Biology laboratories spin many small samples at once and want the solids gathered at the bottom of each tube. They need a removable fixed-angle rotor for capped microtubes of 1.5 and 2 mL, with a sealing lid. If a tube leaks, the closed rotor must go to a safety cabinet before anyone opens it. Nothing may drop out when the empty, open rotor is turned over to drain.

The rotor fits an existing benchtop centrifuge:

- **Drive:** a cone, 19.5 mm at its base and 11 mm high, leads into a 14 mm spigot. The spigot ends 29 mm above the cone's base and is tapped M8, at least 12 mm deep. Run-up takes 30 s at the quickest.
- **Speed code:** two 3 x 8 mm magnets, opposite each other on a 73.5 mm circle underneath, release 26,000 rpm.
- **Key:** 6 mm hexagon.
- **Tubes:** body 10.8 mm, length 40 mm, cap 13 mm, 17 mm over hinge and tab.

This is a premium product: safety comes before cost, but cost still counts. The maker is a precision machining shop. It can pay for jigs but not for dies, and it sends out balancing and spin testing.

| Need | Target or limit |
|---|---|
| Tubes | 24, all under the same force |
| Force at the tube's outer end | at least 55,000 x g |
| Overspeed | holds together at 1.2 times top speed |
| Size, closed | 190 mm across, 85 mm above the cone's base |
| Mass, empty with lid | 2 kg |
| Closing the lid, gloved | if it twists, 2.5 N m and 4 turns at most |
| Torque on the key | 6 N m at most |
| Leak | stays inside, on and off the drive |
| Balance | ISO 21940, G2.5 |
| Care | 121 °C steam for 20 minutes, open; mild detergent, 70% ethanol |
| Duty | 5 runs a working day for 5 years |
| Volume | 600 a year |

The designer's answer:

**What the speed does**

At 26,000 rpm the rotor turns at 2,723 rad/s. A full tube of about 3.2 g, with its middle at 66 mm radius, presses outward with 0.0032 × 2,723² × 0.066 ≈ 1.6 kN. The metal's own weight loads it too. A free aluminium ring of 84 mm radius carries 2,810 × (2,723 × 0.084)² ≈ 147 MPa. So radius is costly, and metal far from the axis must earn its place.

**Placing 24 tubes**

1. **One ring of pockets.** Two rows side by side would use the 190 mm chamber. With 13 mm caps at 45°, though, the inner row sits about 18 mm further in. With outer tips at 93 mm, it would get a fifth less force. One ring at 15° pitch treats every tube alike.

2. **The caps set the radius.** Twenty-four 13 mm caps touch when their centres lie at about 13 / (2 sin 7.5°) ≈ 50 mm. The pockets start at 50 mm radius, which puts the cap tops at 50.7 mm with 0.3 mm between them. Filling the chamber would give the fingers more room, but ring stress would rise by (95/84)² = 1.28.

3. **45° to the axis.** At 30° only half the force drives solids along the wall to the tip; at 45° it is 71%. At 60° the pocket's far corner moves from 82 to 85 mm, for 8% more stress.

4. **Pockets square to the bowl.** The bowl's wall also slopes at 45°, so the drill enters squarely. The 11 mm bores leave the tube 0.2 mm of play. They are 34.3 mm deep plus a 118° drill point, on which the tube's tip bears.

5. **An outside that follows the pockets.** The body is 168 mm across. Its 45° skirt runs parallel to the bores and leaves about 2 mm of wall. This takes metal away where it weighs most at speed.

**A body that holds together**

6. **Aluminium 7075-T6, from plate.** The highest stress, at the outer edge of each pocket's mouth, is estimated at 185 MPa and still to be tested. At 1.2 times the speed it becomes 185 × 1.44 = 266 MPa. Plate of this alloy, over 60 mm thick, yields at about 420 MPa. Alloy 6061-T6 yields near 275 and leaves no margin. Titanium is strong enough but 1.6 times as dense, so the rotor would pass 2 kg. Forging dies do not pay at 600 a year.

7. **Post and body in one piece.** The central post carries the lid. Being solid with the floor, it leaves no joint between the sample chamber and the drive bore. Its root radius is 4 mm.

**Staying clamped on the drive**

8. **The cone centres and drives.** At 2.9 kN of clamp and a friction of 0.1, it carries about 7 N m. Even with all 1.8 kg at the rim, a 30 s run-up needs only 1.8 × 0.084² × 2,723 / 30 ≈ 1.2 N m. The cone slopes 14° a side and would stick above a friction of 0.25, so it gets a film of grease.

9. **A disc spring under the screw.** At speed the body widens and shortens by an estimated 0.03 mm. The clamp stretches the screw's shank and neck by only about 0.004 mm, so a plain screw would go slack. A 23 mm disc spring, pressed by 0.33 of its 0.5 mm, keeps most of its load. Tightening to 5 N m gives about 5 / (0.2 × 0.008) ≈ 3 kN.

10. **An O-ring keeps the screw in.** It sits on the shank, squeezed 16% in the bore. Screw and spring weigh about 0.24 N; the ring's grip is estimated at 1 to 3 N.

**A lid that seals without twisting its seal**

11. **Two seals around an annular chamber.** A four-lip ring lies in a groove inside the collar, and an O-ring in the lid's hub grips the post. Each is squeezed about 17%. The central bore stays outside the chamber, so the drive screw can be reached with the lid shut.

12. **A separate knob.** The rim seal needs an estimated 260 N. A lid that screwed down as one piece would drag on that ring at 65 mm radius: 260 × 0.2 × 0.065 = 3.4 N m, over the limit. Instead the knob turns on a PTFE washer while the lid only sinks. With greased thread and washer friction at 0.1, the knob needs about 0.9 N m.

13. **A hard stop.** The lid's shoulder lands on the post, so the seals' squeeze does not depend on the hand. A short pilot above the O-ring, with 0.03 mm of play after anodising, centres the lid.

14. **A low, hollow knob.** A 25 mm tall grip would stand 90 mm above the cone's base. This one is 9.5 mm high and 48 mm across, with eight flutes. Its 21 mm bore passes the key and clears the 15 mm screw head as it rises. The M27 x 1.5 thread closes in about 2.5 turns.

15. **A spiral retaining ring joins knob and lid.** On opening it lifts the lid, which frees both seals. When shut, the post's mouth surrounds it with 0.2 mm to spare all round.

**Making 600 a year**

- **Body:** turn the underside with bore and cone in one chucking, mill the bowl, turn the top, then drill and ream the pockets in an indexing jig that holds the body on its cone. Peen, balance, hard anodise and dye black, then laser-mark the service life on the collar. The 82 mm hub gives the chuck its grip.
- **Lid:** turn rim and hub, mill the hollow, turn the top; balance and anodise. Pilot, shoulder and rim share one chucking.
- **Knob:** turn and thread, mill the flutes, anodise. The flutes are open at both ends.
- **Washer:** turn and part from PTFE tube.
- **Screw:** turn from stainless steel 316, thread, broach the socket, passivate.
- **Bought parts:** silicone rings, disc spring, retaining ring, samarium cobalt magnets.
- **Bought work:** peening, balancing and the spin test at 31,200 rpm.

**Putting it together**

1. Bond the two magnets into the balanced body.
2. Stretch the greased rim seal into its groove.
3. Put the disc spring, then the O-ring, on the screw; push the screw into the bore.
4. Fit the post O-ring in the lid.
5. Lay the washer on the lid, pass the knob's stem through, and wind the retaining ring into its groove.
6. Grease the thread and screw the lid on. Check balance, spin and leak.

**Check against the brief**

- 24 tubes, same force: met.
- Force: met, about 61,500 x g at the tube's outer end (81.4 mm).
- Overspeed: to be tested on every rotor; estimated at 63% of yield.
- Size: met, 168 mm across and 74.4 mm high.
- Mass: met, about 1.8 kg.
- Lid: 2.5 turns, met. Torque is worked out at 0.9 N m greased and estimated at 1.5 dry, with 2 N m as the rated load; to be tested.
- Key: met, 5 N m.
- Drive and speed code: cone, bore and magnets follow the brief's sizes; the fit and the release of 26,000 rpm are to be tried on the centrifuge.
- Balance: missed when the lid sits at the end of its play. G2.5 allows 1,800 × 2.5 / 2,723 ≈ 1.7 g mm; the lid, about 180 g and 0.015 mm off centre, adds 2.7. The pilot needs well under 0.02 mm of play, or a centring taper, before release.
- Solids at the tip, leak, nothing dropping out, duty: to be tested.
- Care: every material is chosen for 121 °C and ethanol; repeated cycles, with mild detergent too, to be tested.
- Cost: not costed.

**Trade-offs accepted**

- The pocket edges work at 44% of yield at top speed, more than the third I would like.
- Screw-cap tubes are wider and fit only every second pocket.
- Tubes must themselves be rated for the force of the run. This stays open: the buyer must still name 1.5 and 2 mL tubes that bear 61,500 x g.
- Only friction holds the knob; there is no detent. Whether it stays tight through run-up, braking and vibration must be proved first, or it needs a lock.
- Seals, lid thread and cone need fresh grease after each autoclaving.
- Bleach and alkalis attack the aluminium; after a leak someone may still reach for bleach, and a pit at a pocket's edge can grow into a crack and a burst. Before release, tests on pitted bodies must set a service life in runs, and a body that shows pits or bare metal must be scrapped sooner. A laser writes that life on every body's collar, where it shows at each loading. It only bleaches the dye in the anodising, as an engraved figure would be one more notch for a crack to start from. The figure itself waits for those tests, and the mark isn't in the model yet.

design.py (build123d, millimetres) builds the pieces and their assembly, and ends with product, the parts list, where each made piece names the folder of its shop programs. Its other words: bodies: what moves as one, the first standing still; joins: how the copies of a body hold; joints: a tree, each at 0 in the pose drawn; after: joints that move first; holds_by: the pair that keeps a setting, or hand, or load; loose: taken away before the rest moves; flexible: thin and springy; order: each copy with the way it comes from, and how far; show: about six seconds of the product at work; stands: false if it is held, hung or bolted down; mounted: what a wall, door or bench holds; comes_out: pulls right out; spins: how it spins; prop: only held or worked on; hosted: borne by the machine named in part_of; part_of: the larger machine; yearly: how many are made in a year; spec: the ratings, loads, sizes and flows of such a product; turn: leaves its place by turning.

FILE: design.py
"""Fixed-angle centrifuge rotor for 24 microtubes of 1.5 or 2 mL."""
from math import cos, radians, sin, tan

from build123d import *


edge, lead_in, drill_point = 0.3, 0.5, 118

# Pockets: "tube 1.5 hole" and "tube 2 hole". Screw-cap tubes go in every second one.
pockets, pocket_angle, pocket_d = 24, 45, 11
pocket_csk = pocket_d + 2 * lead_in
r_min, r_max, r_min_z = 50, 82, 43.5
lean = radians(pocket_angle)
pocket_r = r_min + pocket_d / 2 * cos(lean)
pocket_z = r_min_z + pocket_d / 2 * sin(lean)
pocket_depth = (r_max - r_min - pocket_d * cos(lean)) / sin(lean)

# Body
body_d, body_h, belly_round = 168, 59.5, 8
hub_d, hub_h, hub_round, hub_chamfer = 82, 15.5, 5, 1.3
skirt_z, skirt_round = 28, 1.5
collar_d, collar_bore, rim_round = 139, 133.6, 2
ledge_z, floor_z, floor_round = 53, 34.5, 3
groove_w, groove_z = 4.2, 49.5  # the squeezed rim seal fills 83% of it
post_d, post_root, post_round = 35.5, 4, 1.5
mouth_d, mouth_z, seat_z = 30.4, 56.2, 49
thread_d, thread_pitch = 27, 1.5  # lid thread M27 x 1.5, 6H/6g after anodising, greased
relief_d, relief_w = 28.2, 2.5
bore_d, cone_d, cone_h = 14, 19.5, 11  # fits the centrifuge's own drive cone; a film of grease keeps it from sticking
magnet_circle, magnet_hole, magnet_depth = 73.5, 3.1, 8.2
magnets, magnet_d, magnet_l = 2, 3, 8  # pushed home, they tell the centrifuge the rotor's top speed
groove_d = collar_bore - 2 * groove_w
collar_z = skirt_z + (body_d - collar_d) / 2 / tan(lean)
floor_r = r_min - (r_min_z - floor_z) / tan(lean)
ledge_r = r_min + (ledge_z - r_min_z) / tan(lean)

# Rings of soft silicone, greased. The rim seal takes 260 N, so the knob reaches its stop at 0.9 N m, or 1.5 if dry.
rim_cord = 3.5  # four-lip ring AS568-249, as stretched by 1.5% onto the groove's inner wall
rim_seal_bore = groove_d - 0.1
post_seal_bore, post_cord = 35, 2  # metric O-ring 35 x 2
screw_ring_bore, screw_cord = 9.5, 2.5  # metric O-ring 9.5 x 2.5

# Lid, from the face that presses the rim seal
lid_d, lid_h, lid_round, dish = 133.3, 11, 3, 4
boss_d, boss_h, boss_root, boss_round = 42, 12, 3, 0.6
lid_wall, hollow_round, flat_d, skirt_play = 3.5, 1.5, 110, 0.3
lid_hub_d, lid_bore = 44, 27.4  # the stem turns clear of the bore
hub_drop, hub_play = 2, 0.2  # the hub finds the post first, and guards the stem's thread on the bench
pilot_play = 0.07  # 0.03 after anodising: this land above the post seal centres the lid
shoulder_h = 7.15  # lands on the post with the rim seal squeezed by 17%, after the lid's 0.05 of flex
gland_d, gland_w, gland_z = 38.8, 2.65, 2  # squeezes the post seal by 17%
lid_hub_bore, lid_pilot, lid_skirt_bore = post_d + hub_play, post_d + pilot_play, groove_d + skirt_play

# Thrust washer, and a spiral retaining ring of flat strip, which locks itself against the spin
washer_d, washer_bore, washer_t = 36, 27.4, 0.5
ring_bore, ring_groove_w = 25.6, 1.3  # the groove of DIN 471 for a 27 shaft
ring_wall, ring_t, ring_strip, ring_jog, ring_play = 2.2, 1.15, 0.55, 3, 0.1

# Knob, from the face that bears on the washer
knob_d, knob_h, knob_bore = 48, 9.5, 21
crown_d, crown_angle, crown_round = 41.5, 15, 0.5
recess_d, recess_z, recess_round = 40, 3, 1
flutes, flute_r, flute_depth = 8, 20, 1.9
stem_l = 13.7  # ends above the disc spring's free height, wherever the spring lies
crest_d, stem_thread_l, thread_chamfer, lid_turns = 26.8, 6, 1, 2.5
ring_drop = washer_t + boss_h - shoulder_h + ring_play
flute_reach = knob_d / 2 - flute_depth + flute_r

# Tie-down screw, from under its head: M8, dry, into the drive shaft, for a 6 mm hexagon key.
# Its O-ring centres it in the bore, keeps it there when the rotor is turned over, and keeps the disc spring on it.
head_d, head_h = 15, 1.5
shank_d, shank_l, neck_d, neck_l = 11.9, 18.5, 6.2, 2.5
screw_groove_d, screw_groove_w, screw_groove_drop = 9.8, 3.15, 13.5  # squeezes the O-ring by 16%
screw_d, screw_pitch, screw_l, screw_turns = 8, 1.25, 32, 8
socket_af, socket_h, socket_drill, socket_drill_h, socket_csk = 6.05, 6, 6.1, 7.5, 7.5

# Disc spring to DIN 2093. It keeps the cone clamped when the spinning body shortens by 0.03.
disc_d, disc_bore, disc_t, disc_free_h = 23, 12.2, 1.5, 2
disc_h = 1.67  # under the 2.9 kN of the tight screw, at two thirds of its travel

# A balanced pair of standard "tube 2", standing on the pockets' points
tube_d, tube_l, tube_wall, tube_pockets = 10.8, 40, 0.9, (0, pockets // 2)
cap_d, tube_rim_h, cap_h, strap_l, strap_w = 13, 1.2, 1.2, 17, 5
half_point = radians(drill_point / 2)
tube_proud = tube_l - pocket_depth - pocket_d / 2 / tan(half_point) + tube_d / 2 * (1 / sin(half_point) - 1)


def dish_z(r):
    """Height of the lid's dished top at a radius."""
    return lid_h - (lid_d / 2 - lid_round - r) * tan(radians(dish))


# Half sections: radius, height and, at a rounded corner, its radius
body_underside = [
    (hub_d / 2 - hub_chamfer, 0), (hub_d / 2, hub_chamfer), (hub_d / 2, hub_h, hub_round),
    (body_d / 2, hub_h, belly_round)]
body_outside = [(body_d / 2, skirt_z, skirt_round), (collar_d / 2, collar_z), (collar_d / 2, body_h, rim_round)]
body_collar = [
    (collar_bore / 2 + lead_in, body_h), (collar_bore / 2, body_h - lead_in), (collar_bore / 2, groove_z),
    (groove_d / 2, groove_z), (groove_d / 2, ledge_z - edge), (groove_d / 2 - edge, ledge_z)]
body_bowl = [(ledge_r, ledge_z), (floor_r, floor_z, floor_round)]
body_post = [(post_d / 2, floor_z, post_root), (post_d / 2, body_h, post_round)]
body_mouth = [
    (mouth_d / 2 + edge, body_h), (mouth_d / 2, body_h - edge), (mouth_d / 2, mouth_z),
    (thread_d / 2 + lead_in, mouth_z), (thread_d / 2, mouth_z - lead_in)]
body_relief = [(thread_d / 2, seat_z + relief_w), (relief_d / 2, seat_z + relief_w), (relief_d / 2, seat_z)]
body_bore = [(bore_d / 2 + lead_in, seat_z), (bore_d / 2, seat_z - 2 * lead_in), (bore_d / 2, cone_h), (cone_d / 2, 0)]

lid_rim = [(lid_d / 2 - edge, 0), (lid_d / 2, edge)]
lid_top = [
    (lid_d / 2, dish_z(lid_d / 2), lid_round), (boss_d / 2, dish_z(boss_d / 2), boss_root), (boss_d / 2, boss_h, boss_round)]
lid_hub = [
    (lid_bore / 2, boss_h), (lid_bore / 2, shoulder_h), (lid_pilot / 2, shoulder_h), (lid_pilot / 2, gland_z),
    (lid_hub_bore / 2, gland_z), (lid_hub_bore / 2, 2 * lead_in - hub_drop), (lid_hub_bore / 2 + lead_in, -hub_drop)]
lid_hollow = [
    (lid_hub_d / 2 - edge, -hub_drop), (lid_hub_d / 2, edge - hub_drop),
    (lid_hub_d / 2, dish_z(lid_hub_d / 2) - lid_wall, hollow_round), (flat_d / 2, dish_z(flat_d / 2) - lid_wall),
    (lid_skirt_bore / 2, dish_z(flat_d / 2) - lid_wall, hollow_round), (lid_skirt_bore / 2, edge),
    (lid_skirt_bore / 2 + edge, 0)]

knob_stem = [
    (crest_d / 2 - thread_chamfer, -stem_l), (crest_d / 2, thread_chamfer - stem_l), (crest_d / 2, stem_thread_l - stem_l),
    (thread_d / 2, stem_thread_l - stem_l + edge), (thread_d / 2, 0), (knob_d / 2 - edge, 0), (knob_d / 2, edge)]
knob_crown = [(knob_d / 2, knob_h - (knob_d - crown_d) / 2 * tan(radians(crown_angle)), crown_round), (crown_d / 2, knob_h)]
knob_recess = [
    (recess_d / 2 + edge, knob_h), (recess_d / 2, knob_h - edge), (recess_d / 2, recess_z, recess_round),
    (knob_bore / 2 + edge, recess_z), (knob_bore / 2, recess_z - edge)]

screw_tip = [(screw_d / 2 - thread_chamfer, -screw_l), (screw_d / 2, thread_chamfer - screw_l)]
screw_neck = [(screw_d / 2, -shank_l - neck_l), (neck_d / 2, -shank_l - neck_l), (neck_d / 2, -shank_l)]
screw_shank = [(shank_d / 2 - lead_in, -shank_l), (shank_d / 2, 2 * lead_in - shank_l), (shank_d / 2, 0), (head_d / 2, 0)]
screw_head = [(head_d / 2, head_h - lead_in), (head_d / 2 - lead_in, head_h)]

# The pockets' mouths, with z pointing out of each, and the magnets' holes
pocket_places = [place * Pos(Z=pocket_z) * Rot(Y=-pocket_angle) for place in PolarLocations(pocket_r, pockets)]
magnet_places = PolarLocations(magnet_circle / 2, magnets).locations


def half_section(corners):
    """A closed sketch to revolve about z."""
    with BuildSketch(Plane.XZ) as section:
        Polygon(*[corner[:2] for corner in corners], align=None)
        for r, z, radius in (corner for corner in corners if len(corner) == 3):
            fillet(section.vertices().sort_by_distance((r, z, 0))[0], radius)
    return section.sketch


def drilled(d, depth, countersink):
    """What a twist drill and a 90 degree countersink take out, going down from z = 0."""
    with BuildPart() as hole:
        revolve(half_section([(0, 1), (countersink / 2 + 1, 1), (d / 2, (d - countersink) / 2),
                              (d / 2, -depth), (0, -depth - d / 2 / tan(half_point))]), Axis.Z)
    return hole.part


def make_rotor_body():
    with BuildPart() as body:
        revolve(half_section(body_underside + body_outside + body_collar + body_bowl + body_post
                             + body_mouth + body_relief + body_bore), Axis.Z)
        with Locations(pocket_places):
            add(drilled(pocket_d, pocket_depth, pocket_csk), mode=Mode.SUBTRACT)
        with Locations(magnet_places):
            add(drilled(magnet_hole, magnet_depth, magnet_hole + edge), rotation=(180, 0, 0), mode=Mode.SUBTRACT)
    return body.part


def make_lid():
    with BuildPart() as lid:
        revolve(half_section(lid_rim + lid_top + lid_hub + lid_hollow), Axis.Z)
        with BuildSketch(Plane.XY.offset(gland_z)):
            Circle(gland_d / 2)
        extrude(amount=gland_w, mode=Mode.SUBTRACT)
    return lid.part


def make_knob():
    with BuildPart() as knob:
        revolve(half_section(knob_stem + knob_crown + knob_recess + [(knob_bore / 2, -stem_l)]), Axis.Z)
        with BuildSketch(Plane.XY.offset(-ring_drop)):
            Circle(thread_d / 2)
            Circle(ring_bore / 2, mode=Mode.SUBTRACT)
        extrude(amount=-ring_groove_w, mode=Mode.SUBTRACT)
        with BuildSketch():
            with PolarLocations(flute_reach, flutes):
                Circle(flute_r)
        extrude(amount=knob_h, mode=Mode.SUBTRACT)
    return knob.part


def make_thrust_washer():
    with BuildPart() as washer:
        with BuildSketch():
            Circle(washer_d / 2)
            Circle(washer_bore / 2, mode=Mode.SUBTRACT)
        extrude(amount=washer_t)
    return washer.part


def make_tie_down_screw():
    with BuildPart() as screw:
        revolve(half_section([(0, -screw_l), *screw_tip, *screw_neck, *screw_shank, *screw_head, (0, head_h)]), Axis.Z)
        with BuildSketch(Plane.XY.offset(-screw_groove_drop)):
            Circle(shank_d / 2)
            Circle(screw_groove_d / 2, mode=Mode.SUBTRACT)
        extrude(amount=-screw_groove_w, mode=Mode.SUBTRACT)
        with Locations((0, 0, head_h)):
            add(drilled(socket_drill, socket_drill_h, socket_csk), mode=Mode.SUBTRACT)
        with BuildSketch(Plane.XY.offset(head_h)):
            RegularPolygon(socket_af / 2, 6, major_radius=False)
        extrude(amount=-socket_h, mode=Mode.SUBTRACT)
    return screw.part


def make_retaining_ring():
    """Two flat turns, and the jog that leads from one to the other. The tab that locks them is left out"""
    with BuildPart() as ring:
        with BuildSketch(Plane.XY, Plane.XY.offset(ring_t - ring_strip)):
            Circle(ring_bore / 2 + ring_wall)
            Circle(ring_bore / 2, mode=Mode.SUBTRACT)
            Rectangle(ring_bore, ring_jog, align=(Align.MIN, Align.CENTER), mode=Mode.SUBTRACT)
        extrude(amount=ring_strip)
        ends = ring.faces().filter_by(Axis.Y).filter_by(GeomType.PLANE).group_by(Axis.Y)
        loft([ends[0].sort_by(Axis.Z)[0], ends[-1].sort_by(Axis.Z)[-1]])
    return ring.part


def make_disc_spring():
    with BuildPart() as disc:
        revolve(half_section([(disc_d / 2, 0), (disc_d / 2, disc_t), (disc_bore / 2, disc_h),
                              (disc_bore / 2, disc_h - disc_t)]), Axis.Z)
    return disc.part


def make_rim_seal():
    with BuildPart() as seal:
        with BuildSketch(Plane.XZ):
            with Locations(((rim_seal_bore + rim_cord) / 2, rim_cord / 2)):
                RectangleRounded(rim_cord, rim_cord, 0.2 * rim_cord)
                with PolarLocations(0.85 * rim_cord, 4):
                    Circle(0.45 * rim_cord, mode=Mode.SUBTRACT)
        revolve(axis=Axis.Z)
    return seal.part


def make_post_seal():
    with BuildPart() as seal:
        Torus((post_seal_bore + post_cord) / 2, post_cord / 2)
    return seal.part


def make_screw_ring():
    with BuildPart() as ring:
        Torus((screw_ring_bore + screw_cord) / 2, screw_cord / 2)
    return ring.part


def make_magnet():
    with BuildPart() as magnet:
        with BuildSketch():
            Circle(magnet_d / 2)
        extrude(amount=magnet_l)
    return magnet.part


def make_microtube():
    """From the top of its rim, with the cap shut; hinge and tab lie along x."""
    with BuildPart() as tube:
        for r, mode in ((tube_d / 2, Mode.ADD), (tube_d / 2 - tube_wall, Mode.SUBTRACT)):
            with BuildSketch(Plane.XZ):
                SlotCenterPoint((0, 0), (0, tube_d / 2 - tube_l), 2 * r)
                Rectangle(tube_d, tube_l, align=(Align.MIN, Align.MAX), mode=Mode.INTERSECT)
            revolve(axis=Axis.Z, mode=mode)
        with BuildSketch():
            Circle(cap_d / 2)
            Circle(tube_d / 2 - tube_wall, mode=Mode.SUBTRACT)
        extrude(amount=-tube_rim_h)
        with BuildSketch():
            Circle(cap_d / 2)
            SlotOverall(strap_l, strap_w)
        extrude(amount=cap_h)
    return tube.part


# The lid stands on its hub. Lifted, carried half a turn and lowered to lid_seated, it is shut.
lid_x, lid_y = -101, 168
lid_place = Pos(lid_x, lid_y, hub_drop)
knob_place = lid_place * Pos(Z=boss_h + washer_t)
screw_place = Pos(Z=seat_z + disc_h)
lid_seated = body_h - shoulder_h - hub_drop
lid_lifted, thread_start = 80, lid_seated + lid_turns * thread_pitch
tube_places = [pocket_places[n] * Pos(Z=tube_proud) for n in tube_pockets]

if __name__ == "__main__":
    magnet, microtube = make_magnet(), make_microtube()
    assembly = Compound(children=[
        Location() * make_rotor_body(),  # Rotor body-1
        *[place * Pos(Z=magnet_depth - magnet_l) * magnet for place in magnet_places],  # Magnet
        Pos(Z=groove_z) * make_rim_seal(),  # Rim seal-1
        Pos(Z=seat_z) * make_disc_spring(),  # Disc spring-1
        screw_place * make_tie_down_screw(),  # Tie-down screw-1
        screw_place * Pos(Z=-screw_groove_drop - screw_groove_w / 2) * make_screw_ring(),  # Screw ring-1
        *[place * microtube for place in tube_places],  # Microtube
        lid_place * make_lid(),  # Lid-1
        lid_place * Pos(Z=gland_z + gland_w / 2) * make_post_seal(),  # Post seal-1
        lid_place * Pos(Z=boss_h) * make_thrust_washer(),  # Thrust washer-1
        knob_place * make_knob(),  # Knob-1
        knob_place * Pos(Z=-ring_drop - ring_t) * make_retaining_ring(),  # Retaining ring-1
    ])

up, down = [0, 0, 1], [0, 0, -1]
alloy, rpm = "aluminium 7075-T6", 26000
balance_grade, proof_rpm = 2.5, round(1.2 * rpm)  # body and lid are balanced to ISO 21940, and every rotor is spun
black, blue = "#1c1c1e anodised aluminium", "#34495e anodised aluminium"
knob_shut, screw_out = -360 * lid_turns, 360 * screw_turns
post_seal_met, rim_seal_met = knob_shut + 800, knob_shut + 155  # the knob's angle as each seal begins to bear
disc_met = 360 * (disc_free_h - disc_h) / screw_pitch  # the screw's angle as the disc spring begins to bear
lid_hand = {"grip": "Knob-1", "at": (knob_place * Pos(0, flute_depth - knob_d / 2, knob_h / 2)).position, "source": "worked"}
knob_hand = {**lid_hand, "joint": "knob", "hold": "Rotor body-1",
             "by": [["Knob-1", "Rotor body-1"], ["Thrust washer-1", "Lid-1"], ["Lid-1", "Rim seal-1"],
                    ["Post seal-1", "Rotor body-1"], "grease"]}
tube_hand = {"joint": "tube 1", "grip": "Microtube-1", "at": (tube_places[0] * Pos(Z=cap_h)).position,
             "hold": "Rotor body-1", "by": [["Microtube-1", "Rotor body-1"]], "source": "worked"}
# The hand turns the screw with a hexagon key, which passes the hollow knob and is left out
key_hand = {"joint": "screw", "grip": "Tie-down screw-1", "at": [0, socket_af / 2, seat_z], "hold": "Rotor body-1",
            "by": [["Tie-down screw-1", "Disc spring-1"], ["Screw ring-1", "Rotor body-1"], "thread of the drive shaft"],
            "source": "worked"}
rotor_hand = {"mate": "drive shaft", "grip": "Rotor body-1", "at": [body_d / 2, 0, skirt_z - 3], "source": "worked"}

product = {
    "name": "Fixed-angle microtube rotor, 24 x 1.5/2 mL",
    "yearly": 600,
    "part_of": "benchtop centrifuge",
    "pieces": {
        "Rotor body": {"folder": "rotor_body", "material": alloy, "finish": black,
                       "threads": [{"male": False, "d": thread_d, "pitch": thread_pitch,
                                    "from": [0, 0, mouth_z], "to": [0, 0, seat_z + relief_w]}]},
        "Lid": {"folder": "lid", "material": alloy, "finish": blue},
        "Knob": {"folder": "knob", "material": alloy, "finish": black,
                 "threads": [{"male": True, "d": thread_d, "pitch": thread_pitch,
                              "from": [0, 0, -stem_l], "to": [0, 0, stem_thread_l - stem_l]}]},
        "Thrust washer": {"folder": "thrust_washer", "material": "PTFE", "finish": "white plastic"},
        "Tie-down screw": {"folder": "tie_down_screw", "material": "stainless steel 316", "finish": "stainless steel",
                           "threads": [{"male": True, "d": screw_d, "pitch": screw_pitch,
                                        "from": [0, 0, -screw_l], "to": [0, 0, -shank_l - neck_l]}]},
        "Retaining ring": {"bought": "self-locking spiral retaining ring for shaft 27, 25.6 x 30 x 1.15",
                           "material": "stainless spring steel 301", "flexible": True},
        "Disc spring": {"bought": "disc spring DIN 2093, 23 x 12.2 x 1.5, 2 high",
                        "material": "stainless spring steel 17-7 PH", "finish": "dark grey steel"},
        "Rim seal": {"bought": "X-ring AS568-249, 123.4 x 3.53, 40 Shore A", "material": "silicone",
                     "finish": "black rubber"},
        "Post seal": {"bought": "O-ring 35 x 2, 50 Shore A", "material": "silicone", "finish": "black rubber"},
        "Screw ring": {"bought": "O-ring 9.5 x 2.5, 50 Shore A", "material": "silicone", "finish": "black rubber"},
        "Magnet": {"bought": "MAGNET 3x8", "material": "samarium cobalt"},
        "Microtube": {"bought": "microtube 2 mL", "material": "PP medical", "finish": "clear", "grams": 1.2,
                      "prop": True}},
    "bodies": {
        # Thrust washer and disc spring lie loose under knob and screw, and may slip on either face
        "rotor": ["Rotor body-1", "Magnet-1", "Magnet-2", "Rim seal-1", "Disc spring-1"],
        "screw": ["Tie-down screw-1", "Screw ring-1"],
        "lid": ["Lid-1", "Post seal-1"], "knob": ["Knob-1", "Thrust washer-1", "Retaining ring-1"],
        "tube 1": ["Microtube-1"], "tube 2": ["Microtube-2"]},
    "joins": [
        ["Magnet-1", "Rotor body-1", "glue"], ["Magnet-2", "Rotor body-1", "glue"],  # epoxy that bears the autoclave
        ["Rim seal-1", "Rotor body-1", "press"],  # only its stretch holds it until the lid squeezes it
        ["Retaining ring-1", "Knob-1", "snap"]],
    "joints": [
        # The lid has no pivot or guide: a hand lifts it, carries it over to the rotor and sets it down
        {"name": "lid", "type": "turn-slide", "on": "rotor", "moves": "lid", "at": [lid_x / 2, lid_y / 2, 0], "axis": up,
         "range": {"slide": [0, lid_lifted], "turn": [0, 180]}, "after": {"lid.slide": lid_lifted}, "loose": True},
        # On the rotor the knob is a screw: its range draws the lid from thread_start down onto the post, its stop,
        # where the thread's friction holds it. The lid has one joint only, so lid.slide carries the lead
        {"name": "knob", "type": "hinge", "on": "lid", "moves": "knob", "at": knob_place.position, "axis": up,
         "range": [knob_shut, 0], "holds_by": ["Knob-1", "Rotor body-1"],
         "after": {"lid.slide": lid_seated, "lid.turn": 180, "tube 1": 0, "tube 2": 0}},
        {"name": "screw", "type": "screw", "on": "rotor", "moves": "screw", "at": [0, 0, seat_z - shank_l / 2], "axis": up,
         "pitch": screw_pitch, "range": [0, screw_out], "comes_out": True, "hosted": True},
        *[{"name": f"tube {n}", "type": "slide", "on": "rotor", "moves": f"tube {n}", "at": place.position,
           "axis": place.z_axis.direction, "range": [0, tube_l], "loose": True} for n, place in enumerate(tube_places, 1)]],
    "spins": {"axis": up, "at": [0, 0, 0]},  # on the centrifuge's shaft, and only with the lid shut
    "stands": False,  # screwed to that shaft in use; between runs it stands on its hub
    "mounted": ["Rotor body-1"],
    "order": [
        {"put": ["Rotor body-1"]},
        {"put": ["Magnet-1", "Magnet-2"], "from": down, "travel": 10},
        {"put": ["Rim seal-1"], "from": up, "travel": 12},
        {"group": "screw", "steps": [
            {"put": ["Tie-down screw-1"]},
            {"put": ["Disc spring-1"], "from": down, "travel": 35},
            {"put": ["Screw ring-1"], "from": down, "travel": 20}]},
        {"put": ["@screw"], "from": up, "travel": 45},
        {"group": "lid", "steps": [
            {"put": ["Lid-1"]},
            {"put": ["Post seal-1"], "from": down, "travel": 8},
            {"put": ["Thrust washer-1"], "from": up, "travel": 5},
            {"put": ["Knob-1"], "from": up, "travel": 16},
            {"put": ["Retaining ring-1"], "from": down, "travel": 12}]},
        {"put": ["@lid"], "from": up, "travel": 30},
        *[{"put": [f"Microtube-{n}"], "from": place.z_axis.direction, "travel": tube_l}
          for n, place in enumerate(tube_places, 1)]],
    "show": [
        {"move": {"tube 1": tube_l, "tube 2": tube_l}, "seconds": 0.6},
        {"move": {"tube 1": 0, "tube 2": 0}, "seconds": 0.6},
        {"move": {"lid.slide": lid_lifted}, "seconds": 0.6},
        {"move": {"lid.turn": 180}, "seconds": 0.9},
        {"move": {"lid.slide": thread_start}, "seconds": 0.5},
        {"move": {"knob": knob_shut, "lid.slide": lid_seated}, "seconds": 1.4},
        {"move": {"spin": 1440}, "seconds": 1.6, "steady": True}],
    "spec": {
        "mates": [["Rotor body-1", "tube 1.5 hole"], ["Rotor body-1", "tube 2 hole"]],
        # The sample touches only its tube, and the others only after a leak
        "wetted": ["Microtube-1", "Microtube-2", "Rotor body-1", "Lid-1", "Rim seal-1", "Post seal-1"],
        "meets": ["water", "ethanol", "autoclave"], "range_c": [2, 121],
        "rpm": rpm, "rcf": round(1.118e-6 * r_max * rpm ** 2), "grams": 1800,
        "loads": [{"joint": "knob", "newton_metres": 2}, {"joint": "screw", "newton_metres": 5}],
        "acts": [
            {"act": "lower rotor onto shaft", **rotor_hand, "from": 40, "to": 0, "by": [], "curve": [[40, -15], [0, -15]]},
            {"act": "rotor fix", **key_hand, "from": screw_out, "to": 0,
             "curve": [[screw_out, 40], [disc_met, 40], [0, 5000]]},
            {"act": "tube into hole", **tube_hand, "from": tube_l, "to": 0, "curve": [[tube_l, -0.01], [0, -0.01]]},
            {"act": "lift", **lid_hand, "joint": "lid.slide", "from": 0, "to": lid_lifted, "by": [],
             "curve": [[0, 2], [lid_lifted, 2]]},
            {"act": "rotor lid", **knob_hand, "from": 0, "to": knob_shut,
             "curve": [[0, 10], [post_seal_met, 10], [post_seal_met - 200, 60], [rim_seal_met, 40], [knob_shut + 5, 900],
                       [knob_shut, 2000]]},
            {"act": "rotor lid open", **knob_hand, "from": knob_shut, "to": 0,
             "curve": [[knob_shut, 1600], [knob_shut + 5, 750], [rim_seal_met, 30], [post_seal_met - 200, 30],
                       [post_seal_met, 10], [0, 10]]},
            {"act": "tube from hole", **tube_hand, "from": 0, "to": tube_l, "curve": [[0, 0.02], [tube_l, 0.01]]},
            {"act": "rotor fix undo", **key_hand, "from": 0, "to": screw_out,
             "curve": [[0, 3900], [disc_met, 40], [screw_out, 40]]},
            {"act": "lift rotor off shaft", **rotor_hand, "from": 0, "to": 40, "by": ["drive cone", "grease"],
             "curve": [[0, 25], [1, 15], [40, 15]]}]},
}
